**Product**
A wearable, unpowered exoskeleton for arm training after a stroke. It is worn on the chest and both arms.

**Who needs it, and why**
Clinics lend sets to adults who practise at home. The first set is for a weaker left side. Wearers need light resistance and a clear view of small movements.

**Use**
- Fingers: straight to 70° of bend. Elbow: straight to 120°, resisted both ways.
- Chest and shoulders: twisting exercise for the sound hand, and a shoulder unit that follows the body's curve.
- Wrist bend and forearm roll stay free.
- Finger movement must show on the forearm.
- Two 20-minute sessions a day for three months, indoors, over a shirt, with skin contact at forearm and hand.

**Resistance at the end stops, middle level**
- Fingers 1.1 N, and under 2 N with friction
- Elbow 0.045 N m
- Chest 0.06 N m
- Shoulder 0.025 N m
- One lighter and one heavier level, changed without breaking a permanent joint

**Fit**
- Upper arm 64 mm and forearm 54 mm across beside the elbow
- Forearm 42 mm wide near the wrist
- Hand 28 mm thick, four fingers 70 mm across together

**Limits**
- Whole set under 500 g
- No more than 25 mm proud of the chest, to go under a loose jacket
- Fastened and released with one hand
- No power supply or charging

**Loads to survive**
- A weak grip of 10 N across the middle of the fingers
- A caught sleeve lifting the forearm side of the elbow unit with 20 N

**Volume and cost**
- 50 sets a year
- Works cost below €120 a set, including any tooling spread over the first year
- Processes and suppliers are open

The designer's answer:

**What carries the set**

The resistances are tiny and the movements large. The hard part is a soft spring that turns far, stays flat and costs little.

My first thought is a rigid frame with hinges at the wearer's joints. Two plastic bars of 20 x 8 mm, 550 mm long in all, weigh 550 x 160 mm³ x 1.24 g/cm³ = 109 g an arm. That is 218 g of my 500 g before any spring, and the hinges would need adjusting to every elbow. I let the skeleton be the frame instead. Nine separate modules sit on the body: one on the chest, and one at each shoulder, elbow, forearm and hand. Rubber ties hold the arm modules, stitches to a shirt the chest and shoulder ones. The wrist and the forearm's roll then need no joint of mine.

**A spring that is also the wheel**

€120 times 50 sets is €6,000 a year. The set grows to 37 printed shapes, and even at €1,500 a mould that would be €55,500. So I print everything rigid from PLA filament; 450 g at about €25 a kilo is €11. Hinge and cross pins are cut from the same filament.

PLA creeps and tires, so I aim at about 12 MPa in the springs, a quarter of its strength. A strip 1.2 mm thick that bends through 90° then needs E t θ / 2σ = 3,500 x 1.2 x 1.57 / 24 = 275 mm of length. A spiral holds that in a flat wheel. Toothed ring, strip and hub become one print, laid flat so that the strip bends along its layers. The thinnest strip is 0.8 mm, two passes of a 0.4 mm nozzle.

Could one wheel do the chest's 60 N mm? At 12 MPa and 9.5 mm high it needs a strip 1.8 mm thick and about 400 mm long. With its gap and one dead turn that fills some 1,150 mm², and a 24-tooth ring of module 2 has 1,030 mm² inside. So I gear a 24-tooth wheel to two of 18 teeth. Gearing also answers the wish to see small movements, since the small wheels turn 1.33 times as far.

The torques, from E I θ / L:

- Chest: 24 N mm in the middle and 12.7 in each outer wheel, so 24 + 2 x 1.33 x 12.7 = 58 N mm.
- Elbow: 32.5 + 1.33 x 7.5 = 42.5 N mm.
- Shoulder: two wheels of 12.3 N mm, 25 together.

Touching coils add a little to each.

**Keeping a soft wheel on its centre**

A spiral resists sideways pull poorly, and the chest loop pulls about 1.3 N a strand. Under each ring I glue a thin disc that turns on a round journal, 7.5 mm across on the posts, with 0.2 mm play a side. The hub keeps the disc from lifting. Where a train needs a stop, a lug in the seat runs in an arc of the disc, so the spiral is never the stop.

Except on the hand, the hubs sit on cross-shaped posts, glued in from behind against a countersunk head. The blade takes the torque and two barbed legs hold the hub. The wheels that set the level must come off, so no wheel is glued to its post.

**Shoulder and elbow**

Each shoulder has two lobes on a filament hinge, so it follows the curve. Folded to 70° the lobes click shut and the two domed wheels mesh; opened, each wheel turns alone.

At the elbow, a two-lobed tray is strapped to the upper arm. The large wheel's tongue is strapped to the forearm, so bending the arm turns the wheel. The stops lie at 15° past straight and 135° bent. I relax the spirals midway, at 60°, so that both directions are resisted.

A sleeve that lifts the tongue with 20 N at 41.5 mm would tear at the post's snaps. I give this disc two claws under a lip of the tray. With the far edge bearing on the seat, the near claw takes about 20 x 62.5 / 43 = 29 N. With their way out at the back stop, the claws would come free there; 30° beyond it, they would come free at full bend. So it lies 15° beyond, at 30° past straight. At either stop 14° of the claw's 30° then lie under the lip; over 5.2 x 2.1 mm at its root that is 2.7 MPa in shear.

The back stop must give way when this wheel is exchanged. I make it of the forearm strap, which has to come off first anyway: its keel meets a lug on the tray's rim.

**Fingers that drive the forearm**

All four fingers pass through a closed frame, 75.6 mm long inside. It swivels at the end of a 30 mm crank. The crank turns a 22-tooth wheel, with only 12 of its teeth cut, against a 28-tooth one, module 1.25, and a flat link holds both hubs.

To show the movement on the forearm I weigh a geared shaft against a rubber loop. The wrist bends and the forearm rolls between the two modules, so a shaft would need universal joints and a sliding part. A 1.6 mm loop from the large hand wheel to a 14-tooth wrist wheel simply twists and stretches. It is itself a spring, so I expect the forearm wheels to follow by only about half of the full ratio. On the left, the weaker side, a further loop helps the rear forearm wheel to return, but against it the wheels follow by only about a third.

The finger axis then sees 6.8 N mm from its own wheel, 23 x 22/28 = 18 from the large one, and about 8 through the loop. That is 33 N mm, or 1.1 N at 30 mm.

The 10 N grip acts 43 mm from the crank's boss. The frame's journal, 6.4 mm wide and flattened to 4.6 for printing, sees 430 N mm and 18 MPa. A single eye would leave this load to tip the crank, so the crank forks round its wheel and has an eye on each side. The link's peg then reaches about 23 MPa.

**Ties, assembly and exchange**

Ties are bought round silicone cord, hooked over mushroom buttons with a 10 mm head. The buttons are staked flush from behind, because skin or shirt lies there.

Discs are glued to wheels first, then posts into plates, then wheels snapped on. The large elbow wheel starts on its post at 60°, is wound to 30° past straight, pressed home and let go, which turns its claws under the lip. Its strap slides on after that. The hand's link is locked in its saddle by a wedge. The modules go on from chest to hand, and the loops between modules come last.

The level changes with the middle chest, shoulder, large elbow and large hand wheels. Their strips are 0.8, 1 or 1.1 times as thick, which gives those wheels about half or four thirds of the torque. Only the shoulder's light strip is half as high instead. Closed hubs pull off; the elbow wheel, once its strap is unlatched and slid off, turns on to 30° past straight and lifts; the hand's wedge pushes out.

**Check against the brief**

- Finger travel: met, from 15° past straight to 95°.
- Elbow travel: met, to 135°, if the module is tied on in line with the arm. Tied on 30° short, its back stop bars the last 15° of straightening. The last 10° or so of a full curl are given up.
- Chest and shoulder exercise: met, the sound hand turns the middle chest wheel and the shoulder wheels by 90° either way. The shoulder's hinge moves from 6° past flat to 70°; how well it follows the body is to be tested. Its full resistance needs the lobes clicked shut, and then it no longer follows. I'd ask the buyer whether half the resistance will do while it follows.
- Free wrist and roll: no rigid part crosses them; the loop's drag is to be tested.
- Movement shown on the forearm: to be tested, since the loop gives. If the left arm shows too little, its further loop must come off or be made softer.
- Resistance: 1.1 N, 0.0425, 0.058 and 0.025 N m by plain bending. The elbow and chest are up to 6% short before touching coils add their part, so this is to be tested. If they add too little, the large elbow and middle chest wheels need strips a tenth taller, for 46 and 60 N mm. I estimate 1.7 N at the fingers with friction, to be tested.
- Three levels: met. The shoulder's strip is already 0.8 mm and can't be thinner, so its light wheel has one 6 mm high instead of 12, for half the torque, about 12 N mm a shoulder. Elsewhere the unexchanged wheels dilute the change: the chest goes from 58 to 46 or 66 N mm.
- Fit: met on the arm, where the ties are laid out for 64 and 54 mm and the cuff is 42.8 mm wide inside near the wrist, and at the fingers, with 75.6 mm for their 70. The saddle is 28 mm wide inside at its front. That leaves nothing to spare in the hand's 28 mm, not even for the print's scatter, so the saddle must be widened. There is one size only.
- Mass: not shown yet. With walls and infill the prints come to 450 g, and the loops and ties add 8 g. That is 458 g, to be weighed, since 8% in hand is too little for an estimate. If the set is too heavy, the infill must come down.
- Chest thickness: met, 22.3 mm from the side links' pin heads to the wheels' rims.
- 10 N grip and 20 N sleeve: to be tested. The highest stress worked is the 23 MPa in the link's peg, about half of PLA's strength along its layers. Across them it holds much less, so the peg must not be printed upright. The finger frame's rails, the saddle's hold, the hand wheels' teeth and the glued discs are not worked and have to be before release, and the elbow's claws hold least at its two stops. Exchanging the elbow wheel winds the spirals to 90° from rest instead of 75°, at about 12.5 x 90 / 75 = 15 MPa.
- One-handed fastening: to be tested for the ties. The chest and shoulder modules stay stitched to their shirt and go on with it.
- Three months' use: to be tested. The spirals are wear parts and should be stored at rest; the outer chest wheels are stressed highest, at about 18 MPa.
- No power supply: met, the wearer drives everything.
- Skin contact: to be tested. Some wearers may be allergic to natural rubber, so every loop and tie is of silicone, which holds no latex. Its pull is still to be measured. It tears sooner from a nick, and the wheels' silicone grease would swell it, so the two must be kept apart.
- Volume: no piece needs tooling; the printing hours for 50 sets are still to be worked out.
- Cost: not costed. One cheap plastic, printing and no metal parts serve it. Printing hours, assembly, cord and the 18 exchange wheels for the other two levels must be priced against the €120 before release.

The wider saddle is not in the model below yet. Nor are the taller strips, since the resistance test decides on them.

design.py (build123d, millimetres) builds the pieces and their assembly, and ends with product, the parts list, where each made piece names the folder of its shop programs. Its other words: bodies: what moves as one, the first standing still; joins: how the copies of a body hold; joints: a tree, each at 0 in the pose drawn; stops: copies that meet at the end of a range; couples: gears, screws, belts and cables; followers: pushed along until they touch; springs: their two ends; order: each copy with the way it comes from, and how far; show: about six seconds of the product at work; stands: false if it is held, hung or bolted down; mounted: what a wall, door or bench holds; limbs: a latch, tab or flap that bends as part of its piece; yearly: how many are made in a year; spec: the ratings, loads, sizes and flows of such a product; drives: what moves each axis. Part 1 of 2:

FILE: design.py
"""Wearable, unpowered arm trainer: nine printed modules with spiral-sprung wheels, joined by rubber loops.

Every wheel is one print: a toothed ring, a spiral strip and a hub. The hub is keyed to a cross post, or on the hand to a peg, so the strip
winds as the ring turns. A guide disc under it is the ring's bearing. At their stops the spirals ask 1.1 N at the finger
frame (about 1.7 N with friction), 0.0425 N m at the elbow, 0.058 N m at the chest and 0.025 N m at a shoulder, by plain bending. The fingers
drive the hand and forearm wheels, the elbow its own two, and the sound hand turns the chest and shoulder wheels.
Journals and guides run on a film of silicone grease, which is kept off the silicone loops. The wearer's body carries the modules.
"""
import math

from build123d import *


# Fits
PLAY = 0.25  # running fits, a side
TIGHT = 0.08  # press fits, across
KEY_PLAY = 0.15  # keyed, glued and staked fits, a side
JOURNAL_PLAY, END_PLAY = 0.2, 0.2  # journals, a side, and along their axes
LIFT = 0.4  # gap under every wheel
LEAD = 0.4  # lead-in chamfers
BARB = 0.3  # what a snap stands over its hole
EASE, SKIN_EASE = 0.3, 0.6  # broken edges, and those that press the skin
PLATE = 3
SEAT = 3.8  # plates under a wheel

# Teeth
PRESSURE_ANGLE = 20
MODULE, SHIFT, ADDENDUM, FACE = 2, 0.5, 0.95, 6.5
SPREAD = 1.9  # added to each centre distance: the shift, and 0.15 to 0.2 of backlash
LARGE, SMALL, WRIST = 24, 18, 14
FINE_MODULE, FINE_SPREAD, FINE_FACE = 1.25, 0.15, 4.5
FINE_ADDENDUM, FINE_THIN = 1.05, 0.04  # contact ratio 1.56, and 1.28 with all the play of both journals
CROWN, FOREARM_CROWN, FINE_CROWN = (0, 1), (1, 2), (0.5, 1.5)  # how far the teeth fall from the face, at the rim and at their tips: a hand loop clears them
KNUCKLE, FINGER, FINGER_CUT = 28, 22, 12  # the finger wheel has only 12 of its 22 teeth
LARGE_SMALL = MODULE * (LARGE + SMALL) / 2 + SPREAD
SMALL_SMALL = MODULE * SMALL + SPREAD
SMALL_WRIST = MODULE * (SMALL + WRIST) / 2 + SPREAD
KNUCKLE_FINGER = FINE_MODULE * (KNUCKLE + FINGER) / 2 + FINE_SPREAD

# Rims and cord grooves
RIM = {LARGE: 22.3, SMALL: 16.2, WRIST: 12.3, KNUCKLE: 15.7}  # outer radius
BORE = {LARGE: 19.2, SMALL: 13, WRIST: 9.8, KNUCKLE: 12.5, FINGER: 9.6}  # inner radius
RIM_HIGH, GROOVE_STEP, GROOVE_WIDE, GROOVE_DEEP = 4, 0.4, 2.4, 1.5
FUNNEL = 1  # the chamfer inside the rims of the forearm wheels
CORD, CORD_SINK = 1.6, 0.4  # the cord's centre lies CORD_SINK inside the rim
CORD_HIGH = LIFT + GROOVE_STEP + CORD / 2

# Spirals: hub radius, strip, gap, height, hand. The free strip is one turn shorter than the slit that frees it.
# Beside each: its free length, and its peak stress at the stop with E = 3500 MPa, both ends clamped and the coils touching.
SPIRAL_CHEST_LARGE = (5.8, 1.2, 1.5, 9.5, -1)  # 314 mm, 12.5 MPa at 90 degrees
SPIRAL_CHEST_SMALL = (5.2, 0.8, 0.6, 9.3, 1)  # 229 mm, 12 MPa at 90, and 18 at 120
SPIRAL_SHOULDER = (5.2, 0.8, 0.6, 12, 1)  # 229 mm, 12 MPa at 90
SPIRAL_ELBOW = (5.5, 1.3, 1.7, 11, -1)  # 284 mm, 12.4 MPa at 75, and 10 with the arm straight
SPIRAL_FOREARM = (4.7, 0.8, 0.6, 7, 1)  # 242 mm, 12.6 MPa at the elbow's 100
SPIRAL_WRIST = (4.6, 0.8, 0.7, 7, 1)  # 91 mm, 10 MPa at the 30 to which the hand loop turns it
SPIRAL_KNUCKLE = (5, 1.2, 0.6, 8, 1)  # 150 mm, 9 MPa with the fingers bent 70, and 15 at the stop
SPIRAL_FINGER = (4, 0.8, 0.5, 5, -1)  # 119 mm, 9 MPa with the fingers bent 70, and 15 at the stop
GAP_END, STRIP_LEAST = 0.6, 0.8
# The level is set by exchanging the chest's middle wheel and the shoulder, large elbow and large hand wheels. The middle set is fitted.
LEVELS, LEVEL = {1: 0.8, 2: 1, 3: 1.1}, 2  # their strip thickness, for a half and four thirds of the torque
SHOULDER_LIGHT = 6  # the shoulder's strip is already the thinnest, so at level 1 it is half as high instead

# Cross posts: blade (thick, long), legs (root, tip, wide)
SLIM = ((1.8, 5), (1, 1, 1.8), 7.15, 0)  # in the open hubs
STOUT = ((2.4, 7), (1.1, 0.8, 4.6), 7, 0.3)  # in the closed hubs
SIXFOLD = ((1.8, 7.2), (1.1, 0.8, 2.4), 7, 0.3)  # in the large elbow wheels, whose hubs have three crossed slots for it
LEG_GAP, LEG_BARB, BARB_HIGH, ROOT_EASE = 0.6, 0.35, 1.15, 0.3
COLLAR_POST = 7.5  # the guides' journal
FOOT, FLANGE = 7.6, 10  # hexagon across flats, and the 90 degree head behind it
FLANGE_HIGH = (FLANGE - FOOT) / 2

# Ring guides: glued under the wheels. Each turns on its post, and the hub keeps it in the seat against a cord's pull
GUIDE = {LARGE: 20.7, SMALL: 14.5, WRIST: 11, FINGER: 10.8}  # mean radius of the rim
GUIDE_WALL, GUIDE_IN, GUIDE_FLOOR, GUIDE_GAP, GUIDE_KEY = 1, 1.2, 1.2, 0.3, 3
GLUE_ROOM, DAM, MOAT, MOAT_DEEP = 0.6, 0.6, 1.2, 0.3  # room above the rim, and a land and a trough inside it, keep glue from the spiral
GUIDE_Z = LIFT - GUIDE_GAP - GUIDE_FLOOR
RECESS = GUIDE_GAP - GUIDE_Z
ARC_HALF, ARC_IN, ARC_BACK = 102, 5.8, 1.3  # a lug in the guide's arc stops each train before a spiral is overwound
SWING, WRIST_SWING = 90, 65  # the stops of the chest and shoulder wheels, and of the wrist wheel

# Buttons
HEAD, HEAD_HIGH, NECK, NECK_HIGH = 10, 1.8, 5, 4
SHANK, STAKE, STAKE_HIGH = 4, 5.8, 0.9  # each is staked flush from behind with a hot iron

# Lattice
WEB, STRUT, CELL, SLOT_WIDE, WEAVE = 2, 0.9, 4.6, 2.3, 45
SLOT_LEAST = 1.8  # smaller remnants of a slot, in mm2, would print shut
SLOT_CORNER = 0.7  # the slots' round ends are bevelled
SLOT_LONG = 2 * (CELL - STRUT) - SLOT_WIDE

# Chest
CHEST_THICK, CHEST_PAD, CHEST_WEB = 6, 4.2, 3.3  # the seats, the eyes and the lattice legs, from the back
CHEST_RADIUS, CHEST_DROOP = 32, 11  # the outer wheels stand 11 degrees below the middle one
SEAT_X, SEAT_Y, SEAT_RADIUS = 43, -10, 23.3
BRIDGE_TOP, BRIDGE_BOTTOM, BRIDGE_BACK, BRIDGE_BLEND = 21, -22, 6, 8  # the web between the seats
LEG_STRAIGHT, LEG_SAG_X, PAD_LAP = 7, 14, 2
EYE_X, EYE_RISE, LEG_ANGLE, PAD_WIDE, PAD_BACK, EYE = 83.3, 26, 27, 14, 5.5, 5
FORK_SWING, STOP_IN, STOP_OUT, STOP_HIGH, STOP_ANGLE = 55, 3.9, 5.6, 0.8, 20  # stop lug behind each upper eye
FORK_WIDE, FORK_OFFSET, FORK_LONG, BOW_WIDE, BOW_RADIUS, BOW_DROP = 12.5, 4.6, 54, 11.5, 26.5, 4
BOW_MIDDLE, BOW_HALF, BOW_PAD_TURN, TIP_PAD, PIVOT_PAD, BOW_PAD = 86, 82, 186, 7, 8, 5
FORK_GAP, PIN_HEAD, PIN_HEAD_HIGH, PIN_FLATS, PIN_SLIT, PIN_MOUTH, PIN_ROOT, PIN_TIP = 0.2, 8, 2.2, 4, 2.5, 1.2, 1, 2.4
PIN_KEY = 5.8  # the pin's step in the link, whose hole so lets the barbs through
STITCH, STITCH_PITCH = 2, 3.6

# Shoulders: two lobes on a hinge, measured from its axis. Clicked shut, their wheels mesh; opened, the wheels lift off one by one
LOBE_THICK, LOBE_RADIUS, LOBE_EASE, CREASE_WIDE, WAIST_WIDE, WAIST_Y = 5, 25, 0.8, 57, 47, 13.5
LOBE_Y, DOME_Y, EAR_Y, STITCH_X, STITCH_Y = 27.5, 28.2, 55.5, 21, 6
KNUCKLE_MIDDLE, FOLD_SHUT, FOLD_OPEN = 22, 70, -6
HEEL_X, HEEL_WIDE, HEEL_HIGH, HEEL_BACK = 16.3, 3, 3.6, 6.8  # the heels meet before the teeth bind
HEEL_SPARE = 0.4  # degrees by which their faces lie back, for the steps of the layers
# Two spring fingers of the upper lobe hook behind ridges on the lower lobe's heels. They shut with 0.08 N m, and hold 0.14 N m against the teeth's 0.003
CATCH_X, CATCH_THICK, CATCH_ROOT, CATCH_SLOTS = 12.1, 1.7, 16, (1.1, 1)  # a finger's inner face, its root, and the slots inside and outside it
CATCH_HIGH, CATCH_CREST, CATCH_FLANK, CATCH_LAND = 0.85, 0.6, 0.65, 0.25  # hook and ridge overlap by 0.7, on flanks of 53 degrees
CATCH_IN, CATCH_OUT, CATCH_TIP = 5.4, 7.2, 2.8  # the hook's radii from the hinge, and how far its lead-in reaches past the heels' faces
FILAMENT, PIN_BORE = 1.75, 2  # hinge and cross pins, and their holes
DOME_RADIUS, DOME_STEP, DOME_THIN = 24, 2, 0.1
DOME = ((DOME_STEP, 23.4), (5.5, 22.8), (9, 21.3), (12, 19))  # height, tip radius
EAR_X, EAR_RADIUS, EAR_HOLE, EAR_ROOT, EAR_NECK = 4.6, 4.5, 4.6, 8, 15  # twin eyes of shoulder and strap plates

# Elbows
TRAY_LARGE, TRAY_SMALL, TRAY_WALL, TRAY_HIGH, TRAY_WAIST, TRAY_ROUND = 31.2, 24.4, 2.6, 3, 9, 0.9
TRAY_BEVEL = 2.5  # on the skin side, where the forearm strap passes under it
DROP, CLAW_OUT, CLAW_HALF, CLAW_TIP = 1.2, 23, 15, 0.3  # the large wheel's guide lies deeper, with two claws under a lip of the tray
CHANNEL_SUMP = 0.6  # keeps the claws' channel open in the print, and holds its grease
ELBOW_BACK, ELBOW_MOST, ELBOW_OUT = 15, 135, 30  # its stops, from straight, and where the claws leave the lip. Past the second stop the tongue would meet the small wheel's rim
BACK_LUG_IN, BACK_LUG_LONG, BACK_LUG_WIDE = 25, 13.5, 5  # a lug on the tray's rim, which the forearm strap's keel meets at the back stop
ELBOW_REST = 60  # both elbows' spirals are relaxed at this bend, midway between the stops, so that they resist bending and straightening alike
ELBOW_FACE, ELBOW_RIM_HIGH, TONGUE_Z, PASS_ROOM = 7.6, 4.5, 4.2, 0.4  # PASS_ROOM: where the tongue passes the small wheel
TONGUE_WIDE, TONGUE_THICK, TONGUE_END, TONGUE_CORNER, UPPER_OFFSET = 31, 3.4, 53, 3, 31
FLARE_RADIUS, FLARE_WAIST = 24.5, 8  # the blend from the large wheel into its tongue
SLOT_START, SLOT_TOP, SLOT_BOTTOM, SLOT_LAND, RIB_START, RIB_HIGH = 34, 5, 3.4, 0.8, 38, 2.4
WINDOW_X, WINDOW, TONGUE_BUTTON_X, TONGUE_SIDE = 44, (6, 3.6), 42.5, 9.6
STRAP_EAR_X, STRAP_EYE = 57, 3.9
LATCH_ROOT, LATCH_WIDE, LATCH_THICK, LATCH_TOOTH, LATCH_RAMP, LATCH_SLOT, LATCH_FOOT = 35, 3, 1.1, 0.8, 2.5, 0.6, 4
WING_X, WING_WIDE, WING_ROOT, WING_EYE, WING_MARGIN = 41.5, 13.6, 18, 6, 2
# Wings: their root from the middle and below the tongue, and their radius, angle, thickness and plain length.
# The forearm's spring from the foot of a keel, so that the inner one passes under the tray
WINGS = {"upper": (TONGUE_WIDE / 2, 0, 38, 32, 2.4, WING_MARGIN), "lower": (6, 10, 100, 18, 3, 6)}
KEEL_CORNER, EYE_NECK = 4, {"upper": TONGUE_WIDE / 2, "lower": 12}  # the keel's bevel, where it meets the tray's waist, and the root of the twin eyes

# Forearms: the cuff is a half ellipse; rows of x and half width
CUFF = ((-51, 24.6), (-22, 25.6), (-6, 27.8), (12, 31.1), (48, 32.6))
CUFF_TOP, CUFF_HIGH, CUFF_WALL, SEAT_LAND, CUFF_SEAT_DEEP = 0.6, 20.6, 3.2, 2, 9
CUFF_CORNER, CUFF_BLEND = 5.5, 4  # its corners are bevelled, and then blended
CUFF_BUTTON, CUFF_BUTTON_ANGLE, BOSS = (-13, 25.3, -13), 68, 8

# Hands: the saddle is a U; rows of x and half width
SADDLE = ((-25, 17.5), (6, 16))
SADDLE_TOP, SADDLE_CROWN, SADDLE_DEEP, SADDLE_WALL, SADDLE_CORNERS, SADDLE_SKEW = 1.6, 14, 28, 2, (16, 5), 5
SADDLE_SEAT, THUMB_X, THUMB_RADIUS, SADDLE_BUTTON = 20, -19.5, 28, (-3.5, 17.2, -19)
LINK_WIDE, LINK_THICK, LINK_Z = 8, 4, 9.5
PEG, PEG_DEEP, SADDLE_PAD, PAD_END = 6.4, 6.2, 7.2, -7  # the knuckle peg's hexagon across flats, and its footing in the saddle
DOG_WIDE, DOG_DEEP = 2.4, 1.8  # a rib under the link keys the large hub
FINGER_JOURNALS, FINGER_PEG = (6.8, 5), 5.4  # the finger peg's two journals, and the hexagon between them
CLIP_NECK, CLIP_THICK, CLIP_HEAD, CLIP_LEG, CLIP_LONG = 3.4, 1.2, 0.8, 1.8, 9.5
WEDGE_WIDE, WEDGE_THICK, WEDGE_TAPER, WEDGE_Z, WEDGE_ENDS, WEDGE_ROOM = 2.6, 1.8, 0.1, -3, (-6, 7, 9), 3
FINGER_BACK, FINGER_BEND = 15, 95  # the crank's stops, from straight, lie beyond the fingers' own range
FINGER_FACE, TAB_WIDE, TAB_END = 5, 4, 14.8  # a tab on the finger wheel lies in a slot of the crank
CRANK_LONG, CRANK_WIDE, CRANK_THICK, CRANK_Z, CRANK_BOSS, CRANK_ROOT = 30, 10, 5, 8, 10, 9.8
SPINE, STAY_WIDE, STAY_Z, BAR_THICK = (12.5, 19.5), 6, 5.8, 2.2  # the crank forks round its wheel, for a journal on each side
CRANK_ANGLE = 2 * 360 / FINGER
FRAME_THICK, FRAME_LONG, FRAME_NEAR, FRAME_FAR, FRAME_WALL, FRAME_CORNER, FRAME_BACK = 4.6, 82, 26, 22, 3.2, 7.5, 2.5
KNOBS, KNOB_RADIUS, KNOB_HIGH, KNOB_DENT = (23, 43, 62), 3.5, 1.8, 0.6  # between the fingers
COLLAR, COLLAR_LONG, COLLAR_GAP, SWIVEL = 8.4, 3.5, 0.3, 35
SWIVEL_PIN, SWIVEL_LONG, NOTCH_Z, NOTCH_CORE = 6.4, 8.5, 6.2, 1.5  # the frame's solid journal, and its notch for the cross pin
CROSS_PIN_LONG = 9

# Ties: where they pass behind the limb, from the seat
TIE, FOREARM_DEEP, HAND_DEEP = 1.5, 43, 80
LIMB = {"upper": 32, "lower": 27}  # radius of the arm above and below the elbow
BEHIND_FOREARM = ((28.3, -25), (22.5, -35), (12, 1.5 - FOREARM_DEEP), (0, -FOREARM_DEEP))
BEHIND_HAND = ((18.5, -33), (16, -52), (13, 10 - HAND_DEEP), (8, 2.5 - HAND_DEEP), (0, -HAND_DEEP))
BEHIND_ARM, EYE_WRAP = (-50, -17, 17, 50), 3.4  # angles round the arm, and the radius round a wing's eye
RUN_OUT = 3.5  # a hand loop leaves its groove over the smooth edge of the rim

# Where the modules are worn
CHEST = Location((0, 0, 531), (84, 3, -6))
SHOULDER = {"left": Location((161, -20, 523.5), (100, -21, 44)), "right": Location((-120.5, 5, 523.5), (104, -3, -2.5))}
FOLD = {"left": FOLD_SHUT, "right": 25}
ELBOW = {"left": Location((147, -166, 400), (34, 6, 59)), "right": Location((-158, 104, 317), (96, 46, 84))}
FOREARM = {"left": Location((29.5, -158, 424), (36, 6, -7)), "right": Location((-165, 103, 185), (90, 64, 93))}
HAND_ON_CUFF = {"left": Location((-120.5, -12, -3), (37, 2, -157)), "right": Location((-120.5, 12, -3), (-37, 2, 157))}
THUMB, THUMB_BALL = Location((-80, 0, 7), (28, 6, 0)), 25  # the hand loop lies behind the ball of the thumb, which turns it by 52 degrees
ELBOW_BEND = {"left": 60, "right": 0}
FORK_OUT = {"left": 39, "right": -3}
FRAME_TURN = 16
SIDES = ("left", "right")
SIGN = {"left": 1, "right": -1}
UP = (Align.CENTER, Align.CENTER, Align.MIN)
DOWN = (Align.CENTER, Align.CENTER, Align.MAX)


def polar(radius, angle):
    return Vector(radius * math.cos(math.radians(angle)), radius * math.sin(math.radians(angle)))


def point(place, *xyz):
    return (place * Pos(*xyz)).position


def way(place, *xyz):
    return point(place, *xyz) - place.position


# ---------------------------------------------------------------- shared features


def toothed(count, module=MODULE, shift=SHIFT, addendum=ADDENDUM, thin=0, teeth=None, turn=0):
    """A wheel's outline, with involute flanks as arcs and a tooth at the angle turn; teeth: those that it has."""
    pressure, pitch = math.radians(PRESSURE_ANGLE), module * count / 2
    radii = [pitch + module * (shift - 1.25), pitch + module * (shift - 0.1), pitch + module * (shift + addendum)]
    slopes = [math.acos(min(pitch * math.cos(pressure) / r, 1)) for r in radii]
    base = (math.pi / 2 + 2 * shift * math.tan(pressure) - thin / module) / count + math.tan(pressure) - pressure
    flank = [(r, math.degrees(base - math.tan(a) + a)) for r, a in zip(radii, slopes)]
    angles = [turn + 360 * k / count for k in teeth or range(count)]
    with BuildSketch() as outline:
        with BuildLine():
            for angle, following in zip(angles, angles[1:] + [angles[0] + 360]):
                rise, fall = ([polar(r, angle + side * half) for r, half in flank] for side in (-1, 1))
                ThreePointArc(*rise)
                Line(rise[-1], fall[-1])
                ThreePointArc(*fall[::-1])
                ThreePointArc(fall[0], polar(radii[0], (angle + following) / 2), polar(radii[0], following - flank[0][1]))
        make_face()
    return outline.sketch


def levelled(hub, strip, gap, height, hand):
    """A spiral of the fitted level: the pitch stays, and the strip changes."""
    fitted = max(strip * LEVELS[LEVEL], STRIP_LEAST)
    return hub, fitted, gap + strip - fitted, height, hand


def spiral_gap(bore, hub, strip, gap, height, hand, turn=0):
    """The slit that frees a wheel's strip. It starts at the angle turn, and runs out in a round end at hub and ring."""
    pitch, outer, tip = strip + gap, bore - 0.15, min(gap, GAP_END)
    turns = (outer - hub + gap - 2 * tip) / pitch
    steps = 2 * math.ceil(turns * 6)
    walls = [[polar(min(max(start + pitch * turns * k / steps, hub), outer), turn + hand * 360 * turns * k / steps) for k in range(steps + 1)]
             for start in (hub + tip - gap, hub + tip)]
    with BuildPart() as slit:
        with BuildSketch():
            with BuildLine():
                for wall in walls:
                    for k in range(0, steps, 2):
                        ThreePointArc(*wall[k:k + 3])
                for end, angle in ((0, -90), (-1, 360 * turns + 90)):
                    inside, outside = walls[0][end], walls[1][end]
                    ThreePointArc(inside, (inside + outside) / 2 + polar(tip / 2, turn + hand * angle), outside)
            make_face()
        extrude(amount=height, dir=(0, 0, 1))
    return slit.part


def cross(kind, grow=0):
    (thick, long), (root, _, wide), *_ = kind
    with BuildSketch() as section:
        Rectangle(thick + 2 * (LEG_GAP + root + grow), wide + 2 * grow)
        Rectangle(thick + 2 * grow, long + 2 * grow)
    return section.sketch


def hexagon(flats):
    with BuildSketch() as section:
        RegularPolygon(flats / 2, 6, major_radius=False)
    return section.sketch


def hub_socket(kind, high):
    """The room for a post's cross in a hub, with its lead-in."""
    with BuildPart() as room:
        extrude(cross(kind, KEY_PLAY), high)
        loft([cross(kind, KEY_PLAY + LEAD).face(), cross(kind, KEY_PLAY).face().moved(Pos(0, 0, LEAD))])
    return room.part


def open_socket():
    """Right through the hub. The barbs catch on its top, at each of the four ways in which it goes on."""
    return hub_socket(SLIM, FACE + RIM_HIGH)


def closed_socket():
    """With a ledge for the barbs. The blade is longer than the legs are wide apart, so it goes on only where they catch."""
    (thick, _), (root, _, wide), catch, _ = STOUT
    roof = catch + BARB_HIGH + PLAY
    with BuildPart() as room:
        add(hub_socket(STOUT, roof))
        with Locations((0, 0, roof)):
            Box(thick + 2 * (LEG_GAP + root + 2 * KEY_PLAY + LEG_BARB), wide + 2 * KEY_PLAY, BARB_HIGH + PLAY + 0.1, align=DOWN)
    return room.part


def sixfold_socket():
    """Three crossed slots for the blade, and between them six lands for the barbs: it goes on at every 60 degrees."""
    (thick, long), (root, *_), catch, _ = SIXFOLD
    bore, roof = thick / 2 + LEG_GAP + root + KEY_PLAY, catch + BARB_HIGH + PLAY - DROP
    with BuildPart() as room:
        with BuildSketch():
            Circle(bore)
            with PolarLocations(0, 3):
                Rectangle(thick + 2 * KEY_PLAY, long + 2 * KEY_PLAY)
        extrude(amount=roof)
        Cone(bore + LEAD, bore, LEAD, align=UP)
        with Locations((0, 0, roof)):
            Cylinder(bore + KEY_PLAY + LEG_BARB, BARB_HIGH + PLAY + 0.1, align=DOWN)
    return room.part


def dog(grow=0):
    """The rib under the centre link, from its floor upward."""
    with BuildPart() as rib:
        Box(SPIRAL_KNUCKLE[0] + grow, DOG_WIDE + 2 * grow, LINK_Z - LIFT - SPIRAL_KNUCKLE[3] + DOG_DEEP - END_PLAY, align=(Align.MIN, Align.CENTER, Align.MIN))
    return rib.part


def knuckle_socket():
    """A round bore for the knuckle peg, and a notch in its top for the link's rib."""
    with BuildPart() as room:
        Cylinder(COLLAR_POST / 2 + KEY_PLAY, LINK_Z, align=UP)
        with Locations((0, 0, SPIRAL_KNUCKLE[3] - DOG_DEEP)):
            add(dog(KEY_PLAY))
    return room.part


def sector(inner, outer, middle, half):
    with BuildSketch() as shape:
        with BuildLine():
            arcs = [CenterArc((0, 0), radius, middle - half, 2 * half) for radius in (inner, outer)]
            for end in (0, 1):
                Line(arcs[0] @ end, arcs[1] @ end)
        make_face()
    return shape.sketch


def guide_rim(size, grow=0):
    """A ring guide's rim, or grown, its groove in a wheel. The gap at +X clocks it."""
    with BuildSketch() as rim:
        Circle(GUIDE[size] + GUIDE_WALL / 2 + grow)
        Circle(GUIDE[size] - GUIDE_WALL / 2 - grow, mode=Mode.SUBTRACT)
        Rectangle(2 * GUIDE[size], GUIDE_KEY - 2 * grow, align=(Align.MIN, Align.CENTER), mode=Mode.SUBTRACT)
    return rim.sketch


def guide_arc(size, half, inset=0, middle=180):
    return sector(ARC_IN + inset, GUIDE[size] - ARC_BACK - inset, middle, half)


def recess(size, stops=None, drop=0):
    """The room for a ring guide in a seat. A lug in it lets the guide turn from one of the stops to the other."""
    with BuildPart() as room:
        Cylinder(GUIDE[size] + GUIDE_WALL / 2 + PLAY + KEY_PLAY, RECESS + drop, align=DOWN)
        if stops:
            low, high = sorted(stops)
            extrude(guide_arc(size, ARC_HALF - (high - low) / 2, PLAY, 180 + (high + low) / 2), RECESS + drop, dir=(0, 0, -1), mode=Mode.SUBTRACT)
    return room.part


def post_hole():
    """A hexagon through a seat, countersunk from behind to the post's head, with room for the glue."""
    head, deep = FLANGE / 2 + 0.05 + PLAY, FLANGE_HIGH + LEAD + PLAY
    with BuildPart() as hole:
        extrude(hexagon(FOOT + KEY_PLAY), -SEAT)
        with Locations((0, 0, -SEAT - PLAY)):
            Cone(head, head - deep, deep, align=UP)
            Cylinder(head, SEAT, align=DOWN)
    return hole.part


def stake_hole():
    """For a button: a hole that is countersunk where the stake lies flush."""
    wide = STAKE / 2 + KEY_PLAY
    with BuildPart() as hole:
        with BuildSketch(Plane.XZ):
            Polygon((0, 0), (SHANK / 2 + KEY_PLAY, 0), (SHANK / 2 + KEY_PLAY, STAKE_HIGH - PLATE), (wide, -PLATE), (wide, -2 * PLATE), (0, -2 * PLATE), align=None)
        revolve(axis=Axis.Z)
    return hole.part


def barb_trim(bore, turn=0):
    """What is cut from a split pin's round barb, so that each leg need bend by no more than the barb stands."""
    with BuildSketch() as trim:
        Circle(bore)
        SlotCenterToCenter(2 * BARB, bore, rotation=turn, mode=Mode.SUBTRACT)
    return trim.sketch


def lattice(field):
    """Slots in a basket weave, as far as they lie in the field."""
    box = field.bounding_box()
    reach = range(-math.ceil(box.diagonal / CELL / 2), math.ceil(box.diagonal / CELL / 2) + 1)
    cells = [Pos(box.center()) * Rot(0, 0, WEAVE) * Pos(i * CELL, j * CELL) * Rot(0, 0, 90 * (i + j)) for i in reach for j in reach]
    with BuildSketch() as slot:
        Rectangle(SLOT_LONG, SLOT_WIDE)
        chamfer(slot.vertices(), SLOT_CORNER)
    with BuildSketch() as slots:
        with Locations(*[cell for cell in cells if field.distance_to(cell.position) < SLOT_LONG / 2]):
            add(slot.sketch)
        add(field, mode=Mode.INTERSECT)
    return Sketch([face for face in slots.faces() if face.area > SLOT_LEAST])


def twin_eyes(neck):
    """Two eyes side by side at the origin, on a root that widens toward -Y."""
    with BuildSketch() as eyes:
        with Locations((EAR_X - 0.2, 0), (0.2 - EAR_X, 0)):
            Circle(EAR_RADIUS + 0.2)
        Polygon((-neck, -EAR_ROOT), (neck, -EAR_ROOT), (EAR_X + EAR_RADIUS, -2), (EAR_X, 1), (-EAR_X, 1), (-EAR_X - EAR_RADIUS, -2), align=None)
    return eyes.sketch


# ---------------------------------------------------------------- wheels


def guide_groove(size, drop=0):
    """The groove for a ring guide's rim, with room above the rim for spare glue."""
    with BuildPart() as room:
        extrude(guide_rim(size, KEY_PLAY), GUIDE_IN + drop + GLUE_ROOM)
    return room.part


def spur_wheel(count, spiral, socket, outline=None, face=FACE, rim_high=RIM_HIGH, groove=None, crown=CROWN, funnel=EASE):
    """Teeth that fall toward their tips, a grooved rim above them, and the spiral and hub inside."""
    rim, bore, floor, top = RIM[count], BORE[count], face + GROOVE_STEP, face + rim_high
    teeth = outline or toothed(count)
    tip = max(Vector(corner).length for corner in teeth.vertices()) + 0.1
    with BuildPart() as wheel:
        extrude(teeth, face)
        with BuildSketch(Plane.XZ):
            Polygon((rim, face - crown[0]), (tip, face - crown[1]), (tip, top), (rim, top), align=None)
        revolve(axis=Axis.Z, mode=Mode.SUBTRACT)
        with BuildSketch(Plane.XZ):
            Polygon((0, face), (rim, face), (rim, floor), (rim - GROOVE_DEEP, floor), (rim - GROOVE_DEEP, floor + GROOVE_WIDE - GROOVE_DEEP), (rim, floor + GROOVE_WIDE),
                    (rim, top - EASE), (rim - EASE, top), (bore + funnel, top), (bore, top - funnel), (bore, spiral[3]), (0, spiral[3]), align=None)
        revolve(axis=Axis.Z)
        add(spiral_gap(bore, *spiral), mode=Mode.SUBTRACT)
        add([socket, groove or guide_groove(count)], mode=Mode.SUBTRACT)
    return wheel.part


def make_large_chest_wheel():
    return spur_wheel(LARGE, levelled(*SPIRAL_CHEST_LARGE), closed_socket())


def make_small_chest_wheel():
    return spur_wheel(SMALL, SPIRAL_CHEST_SMALL, closed_socket())


def make_forearm_wheel():
    """Also the small elbow wheel, which is printed in blue."""
    return spur_wheel(SMALL, SPIRAL_FOREARM, open_socket(), crown=FOREARM_CROWN, funnel=FUNNEL)


def make_wrist_wheel():
    return spur_wheel(WRIST, SPIRAL_WRIST, open_socket(), crown=FOREARM_CROWN, funnel=FUNNEL)


def make_large_hand_wheel():
    """Its spiral starts a quarter turn on, so that the notch lies where the hub is thickest."""
    teeth = toothed(KNUCKLE, FINE_MODULE, 0, FINE_ADDENDUM, FINE_THIN)
    return spur_wheel(KNUCKLE, (*levelled(*SPIRAL_KNUCKLE), 90), knuckle_socket(), teeth, FINE_FACE, groove=guide_groove(SMALL), crown=FINE_CROWN)


def dovetail(high, grow=0):
    """A neck, a 45 degree flare and a straight top."""
    neck, top = SLOT_BOTTOM / 2 + grow, SLOT_TOP / 2 + grow
    with BuildSketch() as section:
        Polygon((0, 0), (neck, 0), (neck, SLOT_LAND), (top, SLOT_LAND + top - neck), (top, high), (0, high), align=None)
        mirror(about=Plane.YZ)
    return section.sketch


def tongue(start, side):
    """A tongue along X, underside at z = 0, with its dovetail slot, its window, and the hole for a button on that side."""
    with BuildPart() as part:
        with BuildSketch() as plan:
            with Locations((start, 0)):
                Rectangle(TONGUE_END - start, TONGUE_WIDE, align=(Align.MIN, Align.CENTER))
            fillet(plan.vertices().group_by(Axis.X)[-1], TONGUE_CORNER)
            with Locations((WINDOW_X, -side * TONGUE_SIDE)):
                RectangleRounded(*WINDOW, 0.5, mode=Mode.SUBTRACT)
            with Locations((TONGUE_BUTTON_X, side * TONGUE_SIDE)):
                Circle(SHANK / 2 + KEY_PLAY, mode=Mode.SUBTRACT)
        extrude(amount=TONGUE_THICK)
        with BuildSketch(Plane.YZ.offset(SLOT_START)):
            add(dovetail(TONGUE_THICK))
        extrude(amount=TONGUE_END, mode=Mode.SUBTRACT)
    return part.part


SMALL_AT_STOP = Pos(polar(LARGE_SMALL, ELBOW_MOST - 180))  # the small elbow wheel at full bend, as the tongue meets it


def make_large_elbow_wheel():
    """Its tongue passes over the tray's wall and is strapped to the forearm. Its inner edge is hollowed below, to pass over the small wheel's teeth."""
    with BuildSketch() as flare:
        Circle(FLARE_RADIUS)
        Rectangle(SLOT_START, TONGUE_WIDE, align=(Align.MIN, Align.CENTER))
        fillet(flare.vertices().filter_by(lambda corner: 0 < corner.X < FLARE_RADIUS - 1), FLARE_WAIST)
        Polygon((0, 0), polar(2 * SLOT_START, -3 * 360 / LARGE), polar(2 * SLOT_START, 3 * 360 / LARGE), align=None, mode=Mode.INTERSECT)
    with BuildPart() as wheel:
        with Locations((0, 0, TONGUE_Z)):
            add(tongue(0, 1))
        with BuildSketch(Plane.XY.offset(TONGUE_Z)):
            add(flare.sketch)
        extrude(amount=TONGUE_THICK)
        with Locations(Pos(0, 0, TONGUE_Z) * TONGUE_BUTTON[1]):
            add(stake_hole(), mode=Mode.SUBTRACT)
        with Locations(SMALL_AT_STOP):
            Cylinder(MODULE * (SMALL / 2 + SHIFT + ADDENDUM) + PASS_ROOM, FACE - FOREARM_CROWN[0] + PASS_ROOM, align=UP, mode=Mode.SUBTRACT)
            Cylinder(RIM[SMALL] + PASS_ROOM, TONGUE_Z + TONGUE_THICK, align=UP, mode=Mode.SUBTRACT)
        Cylinder(RIM[LARGE] - 1, TONGUE_Z + TONGUE_THICK, align=UP, mode=Mode.SUBTRACT)
        add(spur_wheel(LARGE, levelled(*SPIRAL_ELBOW), sixfold_socket(), face=ELBOW_FACE, rim_high=ELBOW_RIM_HIGH, groove=guide_groove(LARGE, DROP)))
    return wheel.part


def make_shoulder_wheel():
    """A bevel wheel whose teeth are domed, so that they roll into mesh as the lobes fold shut."""
    outline = toothed(LARGE, shift=0, addendum=1, thin=DOME_THIN).face()
    full = MODULE * (LARGE / 2 + 1)
    with BuildPart() as wheel:
        extrude(outline.scale(DOME_RADIUS / full), DOME_STEP)
        loft([outline.scale(radius / full).moved(Pos(0, 0, z)) for z, radius in DOME])
        add(spiral_gap(BORE[SMALL], *levelled(*SPIRAL_SHOULDER)), mode=Mode.SUBTRACT)
        if LEVEL == 1:
            with BuildSketch(Plane.XY.offset(SHOULDER_LIGHT)):
                Circle(BORE[SMALL])
                Circle(SPIRAL_SHOULDER[0], mode=Mode.SUBTRACT)
            extrude(amount=SPIRAL_SHOULDER[3], mode=Mode.SUBTRACT)
        add([closed_socket(), guide_groove(SMALL)], mode=Mode.SUBTRACT)
    return wheel.part


def make_left_finger_wheel():
    """The small hand wheel: teeth on the half toward the knuckle, and a tab for the crank on the other."""
    first = (FINGER - FINGER_CUT) // 2 + 1
    with BuildPart() as wheel:
        extrude(toothed(FINGER, FINE_MODULE, 0, FINE_ADDENDUM, FINE_THIN, range(first, first + FINGER_CUT), 180 / FINGER - CRANK_ANGLE), FINGER_FACE)
        with BuildSketch(Plane(Rot(0, 0, -CRANK_ANGLE))) as tab:
            Rectangle(TAB_END, TAB_WIDE, align=(Align.MIN, Align.CENTER))
            chamfer(tab.vertices().group_by(Axis.X)[-1], LEAD)
        extrude(amount=FINGER_FACE)
        add(spiral_gap(BORE[FINGER], *SPIRAL_FINGER), mode=Mode.SUBTRACT)
        extrude(hexagon(FINGER_PEG + 2 * KEY_PLAY), FINGER_FACE, mode=Mode.SUBTRACT)
        add(guide_groove(FINGER), mode=Mode.SUBTRACT)
    return wheel.part


def make_right_finger_wheel():
    return mirror(make_left_finger_wheel(), Plane.XZ)


# ---------------------------------------------------------------- small pieces


def cross_post(kind):
    """Glued into a seat from behind, against its head. The collar is the ring guide's journal, the blade carries the torque, and two barbed legs keep the hub on."""
    (thick, long), (root, tip, wide), catch, rise = kind
    side, top = thick / 2 + LEG_GAP + root, catch + BARB_HIGH
    barb = side + KEY_PLAY + LEG_BARB
    with BuildPart() as post:
        with Locations((0, 0, LIFT)):
            Box(thick, long, top if rise else catch - KEY_PLAY, align=UP)
        chamfer(post.edges().group_by(Axis.Z)[-1], LEAD)
        with BuildSketch(Plane.XZ):
            with Locations((0, LIFT)):
                Polygon((side - root, 0), (side + ROOT_EASE, 0), (side, ROOT_EASE), (side, catch), (barb, catch + rise), (barb, catch + LEAD),
                        (side - 0.1, top), (side - tip, top), (side - tip, catch), align=None)
            mirror(about=Plane.YZ)
        extrude(amount=wide / 2, both=True)
        Cylinder(COLLAR_POST / 2, LIFT + top, align=UP, mode=Mode.INTERSECT)
        with Locations((0, 0, LIFT)):
            Cylinder(COLLAR_POST / 2, LIFT + RECESS, align=DOWN)
        with BuildSketch(Plane.XZ):
            with Locations((0, LIFT)), GridLocations(thick + LEG_GAP, 0, 2, 1):
                Circle(LEG_GAP / 2)
        extrude(amount=FOOT, both=True, mode=Mode.SUBTRACT)
        with Locations((0, 0, -SEAT)):
            Cone(FLANGE / 2, FOOT / 2, FLANGE_HIGH, align=UP)
        Box(2 * FLANGE, FOOT, 4 * top, mode=Mode.INTERSECT)
        with BuildSketch(Plane.XY.offset(-SEAT)):
            add(hexagon(FOOT))
        extrude(amount=SEAT - RECESS)
    return post.part


def make_post():
    """For the open hubs. Its square barbs hold about 25 N, and stand 1 mm over the hub to be pinched together"""
    return cross_post(SLIM)


def make_stout_post():
    """For the closed hubs. Its blade bears 0.1 N m at 10 MPa; its ramped barbs go on with 8 N and come off with about 15 N."""
    return cross_post(STOUT)


def make_elbow_post():
    """The hub is started on it with the tongue at the wanted rest, which can so be set anew in steps of 60 degrees. Its blade bears 0.035 N m at 5 MPa."""
    return cross_post(SIXFOLD)


def ring_guide(size, journal=COLLAR_POST, drop=0):
    """A floor with an arc for the stop lug, a land on which the ring seats, and a rim that is glued in the ring's groove."""
    inner, outer, under, floor, top = GUIDE[size] - GUIDE_WALL / 2, GUIDE[size] + GUIDE_WALL / 2, GUIDE_Z - drop, LIFT - GUIDE_GAP, LIFT + GUIDE_IN + drop
    bore, land = journal / 2 + JOURNAL_PLAY, inner - DAM
    with BuildPart() as guide:
        with BuildSketch(Plane.XZ):
            Polygon((bore, under), (outer, under), (outer, top - EASE), (outer - EASE, top), (inner + EASE, top), (inner, top - EASE), (inner, LIFT), (land, LIFT),
                    (land, floor - MOAT_DEEP), (land - MOAT, floor - MOAT_DEEP), (land - MOAT, floor), (bore, floor), align=None)
        revolve(axis=Axis.Z)
        with Locations((0, 0, LIFT)):
            Box(2 * outer, GUIDE_KEY, top, align=(Align.MIN, Align.CENTER, Align.MIN), mode=Mode.SUBTRACT)
        extrude(guide_arc(size, ARC_HALF), 2 * top, both=True, mode=Mode.SUBTRACT)
    return guide.part


def make_large_ring_guide():
    return ring_guide(LARGE)


def make_middle_ring_guide():
    return ring_guide(SMALL)


def make_small_ring_guide():
    return ring_guide(WRIST)


def make_finger_ring_guide():
    return ring_guide(FINGER, FINGER_JOURNALS[1])


def claw_section(under, tip, edge):
    """A claw of the elbow's ring guide, or its channel. It slopes at 45 degrees, so that the tray's lip prints over it."""
    with BuildSketch(Plane.XZ) as section:
        Polygon((GUIDE[LARGE], under), (tip, under), (tip, edge), (GUIDE[LARGE], edge + tip - GUIDE[LARGE]), align=None)
    return section.sketch


def make_elbow_ring_guide():
    """Its two claws, under the tongue and opposite, take what lifts or twists the tongue."""
    with BuildPart() as guide:
        revolve(claw_section(GUIDE_Z - DROP, CLAW_OUT, GUIDE_Z - DROP + CLAW_TIP), Axis.Z)
        with BuildSketch(Plane.XY.offset(LIFT)):
            add([sector(ARC_IN, 2 * CLAW_OUT, middle, CLAW_HALF) for middle in (0, 180)])
        extrude(amount=2 * SEAT, dir=(0, 0, -1), mode=Mode.INTERSECT)
        add(ring_guide(LARGE, drop=DROP))
    return guide.part


def filament_pin(long):
    with BuildPart() as pin:
        Cylinder(FILAMENT / 2, long, align=UP)
    return pin.part


def make_hinge_pin():
    """A length of filament, glued in the outer knuckles."""
    return filament_pin(CREASE_WIDE)


def make_cross_pin():
    """A length of filament, glued in the crank. It keeps the finger frame in, and ends its swivel."""
    return filament_pin(CROSS_PIN_LONG)


def button(grip, staked=True):
    """As staked, or as printed: with a plain stud that holds the stake's material."""
    spare = STAKE_HIGH * ((STAKE ** 2 + STAKE * SHANK + SHANK ** 2) / 3 / SHANK ** 2 - 1)
    with BuildPart() as part:
        with Locations((0, 0, NECK_HIGH)):
            Cylinder(HEAD / 2, HEAD_HIGH, align=UP)
        chamfer(part.edges().filter_by(GeomType.CIRCLE), LEAD)
        Cylinder(NECK / 2, NECK_HIGH, align=UP)
        Cylinder(SHANK / 2, grip if staked else grip + spare, align=DOWN)
        if staked:
            with Locations((0, 0, -grip)):
                Cone(STAKE / 2, SHANK / 2, STAKE_HIGH, align=UP)
    return part.part


def make_button():
    return button(PLATE)


def make_tongue_button():
    """Also rivets the upper strap plate to the tray's tongue."""
    return button(TONGUE_THICK + PLATE)


def make_split_pin():
    """Keyed in a forked link by its flats, and captive between head and barb."""
    key, shank, grip = (PIN_KEY + TIGHT) / 2, (EYE + TIGHT) / 2, PLATE + CHEST_PAD + FORK_GAP + PLAY
    barb = EYE / 2 + BARB + 0.05
    with BuildPart() as pin:
        with BuildSketch(Plane.XZ):
            Polygon((0, -PIN_HEAD_HIGH), (PIN_HEAD / 2, -PIN_HEAD_HIGH), (PIN_HEAD / 2, 0), (key, 0), (key, PLATE - LEAD), (shank, PLATE),
                    (shank, grip), (barb, grip + 0.2), (barb, grip + 0.8), (shank - 0.5, grip + PIN_TIP), (0, grip + PIN_TIP), align=None)
        revolve(axis=Axis.Z)
        Box(2 * PIN_HEAD, PIN_FLATS + TIGHT, 4 * grip, mode=Mode.INTERSECT)
        with BuildSketch(Plane.XY.offset(grip)):
            add(barb_trim(EYE))
        extrude(amount=PIN_TIP, mode=Mode.SUBTRACT)
        with BuildSketch(Plane.XZ):
            with Locations((0, grip / 2)):
                SlotOverall(grip + 2 * PIN_ROOT, PIN_SLIT, rotation=90)
                Rectangle(PIN_MOUTH, grip, align=(Align.CENTER, Align.MIN))
        extrude(amount=PIN_HEAD, both=True, mode=Mode.SUBTRACT)
    return pin.part


# ---------------------------------------------------------------- chest

# The middle wheel points a tooth at the left one; each outer wheel is turned to meet it.
CHEST_TURN = -CHEST_DROOP
CHEST_LAG = ((180 + 2 * CHEST_DROOP) % (360 / LARGE)) * LARGE / SMALL
CHEST_SEATS = {"middle": Rot(0, 0, CHEST_TURN),
               "left": Pos(polar(LARGE_SMALL, -CHEST_DROOP)) * Rot(0, 0, 80 + CHEST_TURN + 180 / SMALL),
               "right": Pos(polar(LARGE_SMALL, 180 + CHEST_DROOP)) * Rot(0, 0, 60 + CHEST_DROOP + 180 / SMALL + CHEST_LAG)}
UPPER_EYE = Pos(EYE_X, SEAT_Y + EYE_RISE)
BOW_X = BOW_RADIUS - FORK_OFFSET
BOW_PIN = Pos(BOW_X + BOW_RADIUS - 0.8, -BOW_DROP - 0.5)


def make_chest_plate():
    """Three seats, and four lattice legs that end in eyes."""
    level = Plane.XZ.offset(-SEAT_Y)
    leg = UPPER_EYE * Rot(0, 0, LEG_ANGLE)
    outer, inner = (point(leg, -PAD_BACK - LEG_STRAIGHT, side * PAD_WIDE / 2) for side in (1, -1))
    with BuildSketch() as body:
        Circle(CHEST_RADIUS)
        with Locations((SEAT_X, SEAT_Y)):
            Circle(SEAT_RADIUS)
        Polygon((0, BRIDGE_BOTTOM), (SEAT_X - BRIDGE_BACK, SEAT_Y - SEAT_RADIUS + 1), (SEAT_X, SEAT_Y + SEAT_RADIUS - 0.2), (0, BRIDGE_TOP), align=None)
        mirror(about=Plane.YZ)
        fillet(body.vertices().filter_by(lambda corner: abs(Vector(corner).length - CHEST_RADIUS) < 0.01 and abs(corner.Y) > 1), BRIDGE_BLEND)
    with BuildSketch() as pads:
        with Locations(leg):
            Circle(PAD_WIDE / 2)
            Rectangle(PAD_BACK, PAD_WIDE, align=(Align.MAX, Align.CENTER))
        mirror(about=level)
    with BuildSketch() as legs:
        with BuildLine():
            root = (SEAT_X, SEAT_Y + SEAT_RADIUS - 1)
            ThreePointArc(root, (SEAT_X + LEG_SAG_X, SEAT_Y + SEAT_RADIUS - 0.8), outer)
            Polyline(outer, point(leg, -PAD_LAP, PAD_WIDE / 2), point(leg, -PAD_LAP, -PAD_WIDE / 2), inner)
            TangentArc((SEAT_X + SEAT_RADIUS + 0.6, SEAT_Y), inner, tangent=(0, 1))
            mirror(about=level)
            Line(root, (SEAT_X, 2 * SEAT_Y - root[1]))
        make_face()
    with BuildSketch() as field:
        add(offset(legs.sketch, -STRUT, kind=Kind.INTERSECTION, mode=Mode.PRIVATE))
        add([body.sketch, pads.sketch], mode=Mode.SUBTRACT)
    with BuildPart() as plate:
        back = Plane.XY.offset(-CHEST_THICK)
        with BuildSketch(back):
            add(legs.sketch)
            add(lattice(field.sketch), mode=Mode.SUBTRACT)
        extrude(amount=CHEST_WEB)
        with BuildSketch(back):
            add(pads.sketch)
        extrude(amount=CHEST_PAD)
        with Locations(UPPER_EYE, Pos(EYE_X, SEAT_Y - EYE_RISE)):
            Cylinder(EYE / 2, CHEST_THICK, align=DOWN, mode=Mode.SUBTRACT)
        with BuildSketch(back):
            with Locations(UPPER_EYE):
                add(sector(STOP_IN - PLAY, STOP_OUT + PLAY, 90, FORK_SWING + STOP_ANGLE))
        extrude(amount=STOP_HIGH + 0.2, mode=Mode.SUBTRACT)
        mirror(about=Plane.YZ)
        extrude(body.sketch, CHEST_THICK, dir=(0, 0, -1))
        for name, seat in CHEST_SEATS.items():
            with Locations(seat):
                add([post_hole(), recess(LARGE, (-SWING, SWING)) if name == "middle" else recess(SMALL)], mode=Mode.SUBTRACT)
    return plate.part


def make_left_forked_link():
    """A straight branch to the collar and a bow to the shoulder, on a pivot at the origin. Its back is at z = 0."""
    tip, bow_end = Pos(-FORK_OFFSET, FORK_LONG), Pos(BOW_X + BOW_RADIUS, -BOW_DROP)

    def branches(inset):
        with BuildSketch() as both:
            with Locations((BOW_X, -BOW_DROP)):
                add(sector(BOW_RADIUS - BOW_WIDE / 2 + inset, BOW_RADIUS + BOW_WIDE / 2 - inset, BOW_MIDDLE, BOW_HALF))
            with Locations(tip):
                Rectangle(FORK_WIDE - 2 * inset, FORK_LONG - 1, align=(Align.CENTER, Align.MAX))
        return both.sketch

    with BuildSketch() as pads:
        for place, wide, back, turn in ((tip, FORK_WIDE, TIP_PAD, 0), (Pos(-FORK_OFFSET, 0), FORK_WIDE, PIVOT_PAD, 180), (bow_end, BOW_WIDE + 0.6, BOW_PAD, BOW_PAD_TURN)):
            with Locations(place * Rot(0, 0, turn)):
                Circle(wide / 2)
                Rectangle(wide, back, align=(Align.CENTER, Align.MAX))
        with Locations(Pos(), BOW_PIN):
            Circle(FORK_WIDE / 2)
    with BuildSketch() as field:
        add(branches(STRUT))
        add(pads.sketch, mode=Mode.SUBTRACT)
    with BuildSketch() as keyed:
        Circle((PIN_KEY + TIGHT / 2) / 2)
        Rectangle(2 * EYE, PIN_FLATS, mode=Mode.INTERSECT)
    with BuildPart() as link:
        with BuildSketch():
            add(branches(0))
            add(lattice(field.sketch), mode=Mode.SUBTRACT)
        extrude(amount=WEB)
        extrude(pads.sketch, PLATE, dir=(0, 0, 1))
        extrude(sector(STOP_IN, STOP_OUT, 90, STOP_ANGLE), PLATE + FORK_GAP + STOP_HIGH, dir=(0, 0, 1))
        with BuildSketch():
            with Locations(Pos(), BOW_PIN):
                add(keyed.sketch)
            with Locations(tip), GridLocations(STITCH_PITCH, 0, 2, 1):
                Circle(STITCH / 2)
        extrude(amount=PLATE, mode=Mode.SUBTRACT)
    return link.part


def make_right_forked_link():
    return mirror(make_left_forked_link(), Plane.YZ)


# ---------------------------------------------------------------- shoulders


BARREL = LOBE_THICK / 2

DOME_SEAT = {True: Pos(0, DOME_Y), False: Pos(0, DOME_Y) * Rot(0, 0, 180 / LARGE)}


def lobe(side, upper):
    """A lobe's face as worn: X along the hinge, Y away from it."""
    return SHOULDER[side] * Rot(0, 0, 0 if upper else 180) * Rot(FOLD[side] / 2, 0, 0) * Pos(0, 0, BARREL)


LOBE_START = BARREL + PLAY
# Where the lobes meet when shut: X along the hinge, Y into this lobe, Z away from the hinge's axis
MEETING = Pos(0, 0, -BARREL) * Rot(-FOLD_SHUT / 2, 0, 0)
CATCH_FACE, HEEL_FACE = CATCH_X + CATCH_THICK, HEEL_X - HEEL_WIDE / 2
CATCH_GAP = HEEL_FACE - CATCH_FACE - CATCH_HIGH


def heel_side():
    slope = math.tan(math.radians(FOLD_SHUT / 2 + HEEL_SPARE))
    with BuildSketch() as side:
        Polygon((LOBE_START, 0), (HEEL_BACK, 0), (HEEL_BACK, HEEL_HIGH / 2), ((BARREL + HEEL_HIGH) * slope, HEEL_HIGH), (LOBE_START, LOBE_START / slope - BARREL), align=None)
    return side.sketch


def catch_hook():
    """Stands on the tip of a spring finger, and leans across the crease. Its long ramp leads in, and its steep flank holds."""
    foot = CATCH_CREST - CATCH_FLANK * CATCH_GAP / CATCH_HIGH
    corners = [point(MEETING, 0, across, out) for across, out in ((CATCH_TIP, CATCH_OUT), (-CATCH_TIP, CATCH_OUT), (-CATCH_TIP, CATCH_IN))]
    with BuildPart() as hook:
        with BuildSketch(Plane.YZ.offset(CATCH_X)):
            Polygon((LOBE_START, 0), (HEEL_BACK, 0), *[(corner.Y, corner.Z) for corner in corners], align=None)
        extrude(amount=CATCH_THICK + CATCH_HIGH)
        with BuildSketch(Plane(MEETING)):
            Polygon((CATCH_X, -CATCH_TIP), (CATCH_FACE - PLAY, -CATCH_TIP), (CATCH_FACE + CATCH_HIGH, -foot - CATCH_FLANK - CATCH_LAND),
                    (CATCH_FACE + CATCH_HIGH, -foot - CATCH_FLANK), (CATCH_FACE, -foot), (CATCH_FACE, HEEL_BACK), (CATCH_X, HEEL_BACK), align=None)
        extrude(amount=2 * CATCH_OUT, mode=Mode.INTERSECT)
    return hook.part


def catch_ridge():
    """Runs up the inner face of a heel."""
    with BuildPart() as ridge:
        with BuildSketch(Plane.YZ.offset(HEEL_FACE)):
            add(heel_side())
        extrude(amount=-CATCH_HIGH)
        with BuildSketch(Plane(MEETING)):
            Polygon((HEEL_FACE, -CATCH_CREST), (HEEL_FACE, CATCH_CREST + CATCH_FLANK), (HEEL_FACE - CATCH_HIGH, CATCH_CREST), (HEEL_FACE - CATCH_HIGH, -CATCH_CREST), align=None)
        extrude(amount=2 * CATCH_OUT, mode=Mode.INTERSECT)
    return ridge.part


def shoulder_plate(upper):
    """A lobe with holes to stitch it on. The upper one has the middle knuckle and the catches, the lower one the outer knuckles, the ridges and twin eyes."""
    with BuildSketch() as outline:
        with BuildLine():
            Polyline((0, LOBE_START), (CREASE_WIDE / 2, LOBE_START))
            Spline((CREASE_WIDE / 2, LOBE_START), (WAIST_WIDE / 2, WAIST_Y), (LOBE_RADIUS, LOBE_Y), tangents=((-0.7, 0.7), (0, 1)))
            CenterArc((0, LOBE_Y), LOBE_RADIUS, 0, 90)
            mirror(about=Plane.YZ)
        make_face()
    with BuildPart() as slab:
        extrude(outline.sketch, LOBE_THICK, dir=(0, 0, -1))
        chamfer(slab.edges().group_by(Axis.Z)[-1].filter_by(Axis.X, reverse=True), LOBE_EASE)
        if not upper:
            with BuildSketch():
                with Locations((0, EAR_Y)):
                    add(twin_eyes(EAR_NECK))
            extrude(amount=-LOBE_THICK)
        with BuildSketch():
            with Locations((STITCH_X, STITCH_Y), (-STITCH_X, STITCH_Y)), GridLocations(STITCH_PITCH, 0, 2, 1):
                Circle(STITCH / 2)
            if upper:
                for x, wide in zip((CATCH_X - CATCH_SLOTS[0] / 2, CATCH_FACE + CATCH_SLOTS[1] / 2), CATCH_SLOTS):
                    with Locations((x, CATCH_ROOT / 2), (-x, CATCH_ROOT / 2)):
                        SlotOverall(CATCH_ROOT, wide, rotation=90)
            else:
                with Locations((0, EAR_Y)), GridLocations(2 * EAR_X, 0, 2, 1):
                    Circle(EAR_HOLE / 2)
        extrude(amount=-LOBE_THICK, mode=Mode.SUBTRACT)
    with BuildPart() as plate:
        # The knuckles are round in front and square behind, where they stop the lobes just past flat.
        with BuildSketch(Plane.YZ):
            with Locations((0, -BARREL)):
                Circle(BARREL)
                Rectangle(LOBE_START, LOBE_THICK, align=(Align.MIN, Align.CENTER))
                Rectangle(BARREL, BARREL, align=(Align.MAX, Align.MAX))
                Circle(PIN_BORE / 2, mode=Mode.SUBTRACT)
        extrude(amount=KNUCKLE_MIDDLE / 2 if upper else CREASE_WIDE / 2, both=True)
        if not upper:
            Box(KNUCKLE_MIDDLE + 2 * PLAY, 2 * LOBE_THICK, 4 * LOBE_THICK, mode=Mode.SUBTRACT)
        add(slab.part)
        with BuildSketch(Plane.YZ.offset(HEEL_X), Plane.YZ.offset(-HEEL_X)):
            add(heel_side())
        extrude(amount=HEEL_WIDE / 2, both=True)
        catch = catch_hook() if upper else catch_ridge()
        add(catch)
        mirror(catch, about=Plane.YZ)
        with Locations(DOME_SEAT[upper]):
            add([post_hole(), recess(SMALL, (-SWING, SWING))], mode=Mode.SUBTRACT)
    return plate.part


def make_upper_shoulder_plate():
    return shoulder_plate(True)


def make_lower_shoulder_plate():
    return shoulder_plate(False)


# ---------------------------------------------------------------- elbows

ELBOW_SMALL_SEAT = Pos(LARGE_SMALL, 0) * Rot(0, 0, 180 / SMALL)
UPPER_TONGUE = Pos(UPPER_OFFSET, 0, TRAY_HIGH - TONGUE_THICK)
LOWER_TONGUE = Pos(0, 0, LIFT + TONGUE_Z)
TONGUE_BUTTON = {side: Pos(TONGUE_BUTTON_X, side * TONGUE_SIDE, TONGUE_THICK) for side in (1, -1)}


def wing_pad(limb, side):
    """The flat end of a strap's wing: origin on top of its eye, Y outward."""
    root, below, radius, angle, *_ = WINGS[limb]
    return Pos(WING_X, side * root, -below - radius) * Rot(0, 0, 90 - 90 * side) * Rot(-angle, 0, 0) * Pos(0, WING_EYE, radius)


def tray_outline(inset=0):
    with BuildSketch() as outline:
        Circle(TRAY_LARGE - inset)
        with Locations((LARGE_SMALL, 0)):
            Circle(TRAY_SMALL - inset)
        fillet(outline.vertices().filter_by(lambda corner: abs(corner.Y) > 1), TRAY_WAIST + inset)
    return outline.sketch


def make_elbow_tray():
    """Two seats inside a low wall, and a tongue toward the upper arm. It is the same on both arms, and so is its post."""
    entry, claw_room = 180 + ELBOW_OUT, CLAW_OUT + PLAY + KEY_PLAY
    with BuildPart() as upper_tongue:
        with Locations(UPPER_TONGUE):
            add(tongue(LARGE_SMALL - UPPER_OFFSET, -1))
        with Locations((LARGE_SMALL, 0)):
            Cylinder(TRAY_SMALL - TRAY_WALL / 2, 4 * TRAY_HIGH, mode=Mode.SUBTRACT)
    with BuildPart() as back_lug:
        with BuildSketch(Plane.XY.offset(-SEAT - DROP)) as plan:
            with Locations((BACK_LUG_IN, WINGS["lower"][0])):
                Rectangle(BACK_LUG_LONG, BACK_LUG_WIDE, align=(Align.MIN, Align.MIN))
            fillet(plan.vertices().group_by(Axis.X)[-1].sort_by(Axis.Y)[-1], TONGUE_CORNER)
        extrude(amount=SEAT + DROP + TRAY_HIGH)
        Cylinder(TRAY_LARGE - TRAY_WALL / 2, TRAY_HIGH, align=UP, mode=Mode.SUBTRACT)
    with BuildPart() as tray:
        with BuildSketch(Plane.XY.offset(-SEAT - DROP)):
            add(tray_outline())
        extrude(amount=SEAT + DROP + TRAY_HIGH)
        with BuildSketch():
            add(tray_outline(TRAY_WALL))
        extrude(amount=TRAY_HIGH, mode=Mode.SUBTRACT)
        fillet(tray.edges().group_by(Axis.Z)[-1], TRAY_ROUND)
        chamfer(tray.edges().group_by(Axis.Z)[0], TRAY_BEVEL)
        add(upper_tongue.part)
        with Locations(Rot(0, 0, 180 + ELBOW_BACK)):
            add(back_lug.part)
        revolve(claw_section(-RECESS - DROP - CHANNEL_SUMP, claw_room, GUIDE_Z - DROP + CLAW_TIP - 0.05), Axis.Z, mode=Mode.SUBTRACT)
        with BuildSketch():
            add([sector(GUIDE[LARGE], claw_room, middle, CLAW_HALF + 1) for middle in (entry, entry - 180)])
        extrude(amount=RECESS + DROP, dir=(0, 0, -1), mode=Mode.SUBTRACT)
        add(recess(LARGE, (180 - ELBOW_MOST, entry), DROP), mode=Mode.SUBTRACT)
        with Locations((0, 0, -DROP)):
            add(post_hole(), mode=Mode.SUBTRACT)
        with Locations(ELBOW_SMALL_SEAT):
            add([post_hole(), recess(SMALL)], mode=Mode.SUBTRACT)
    return tray.part
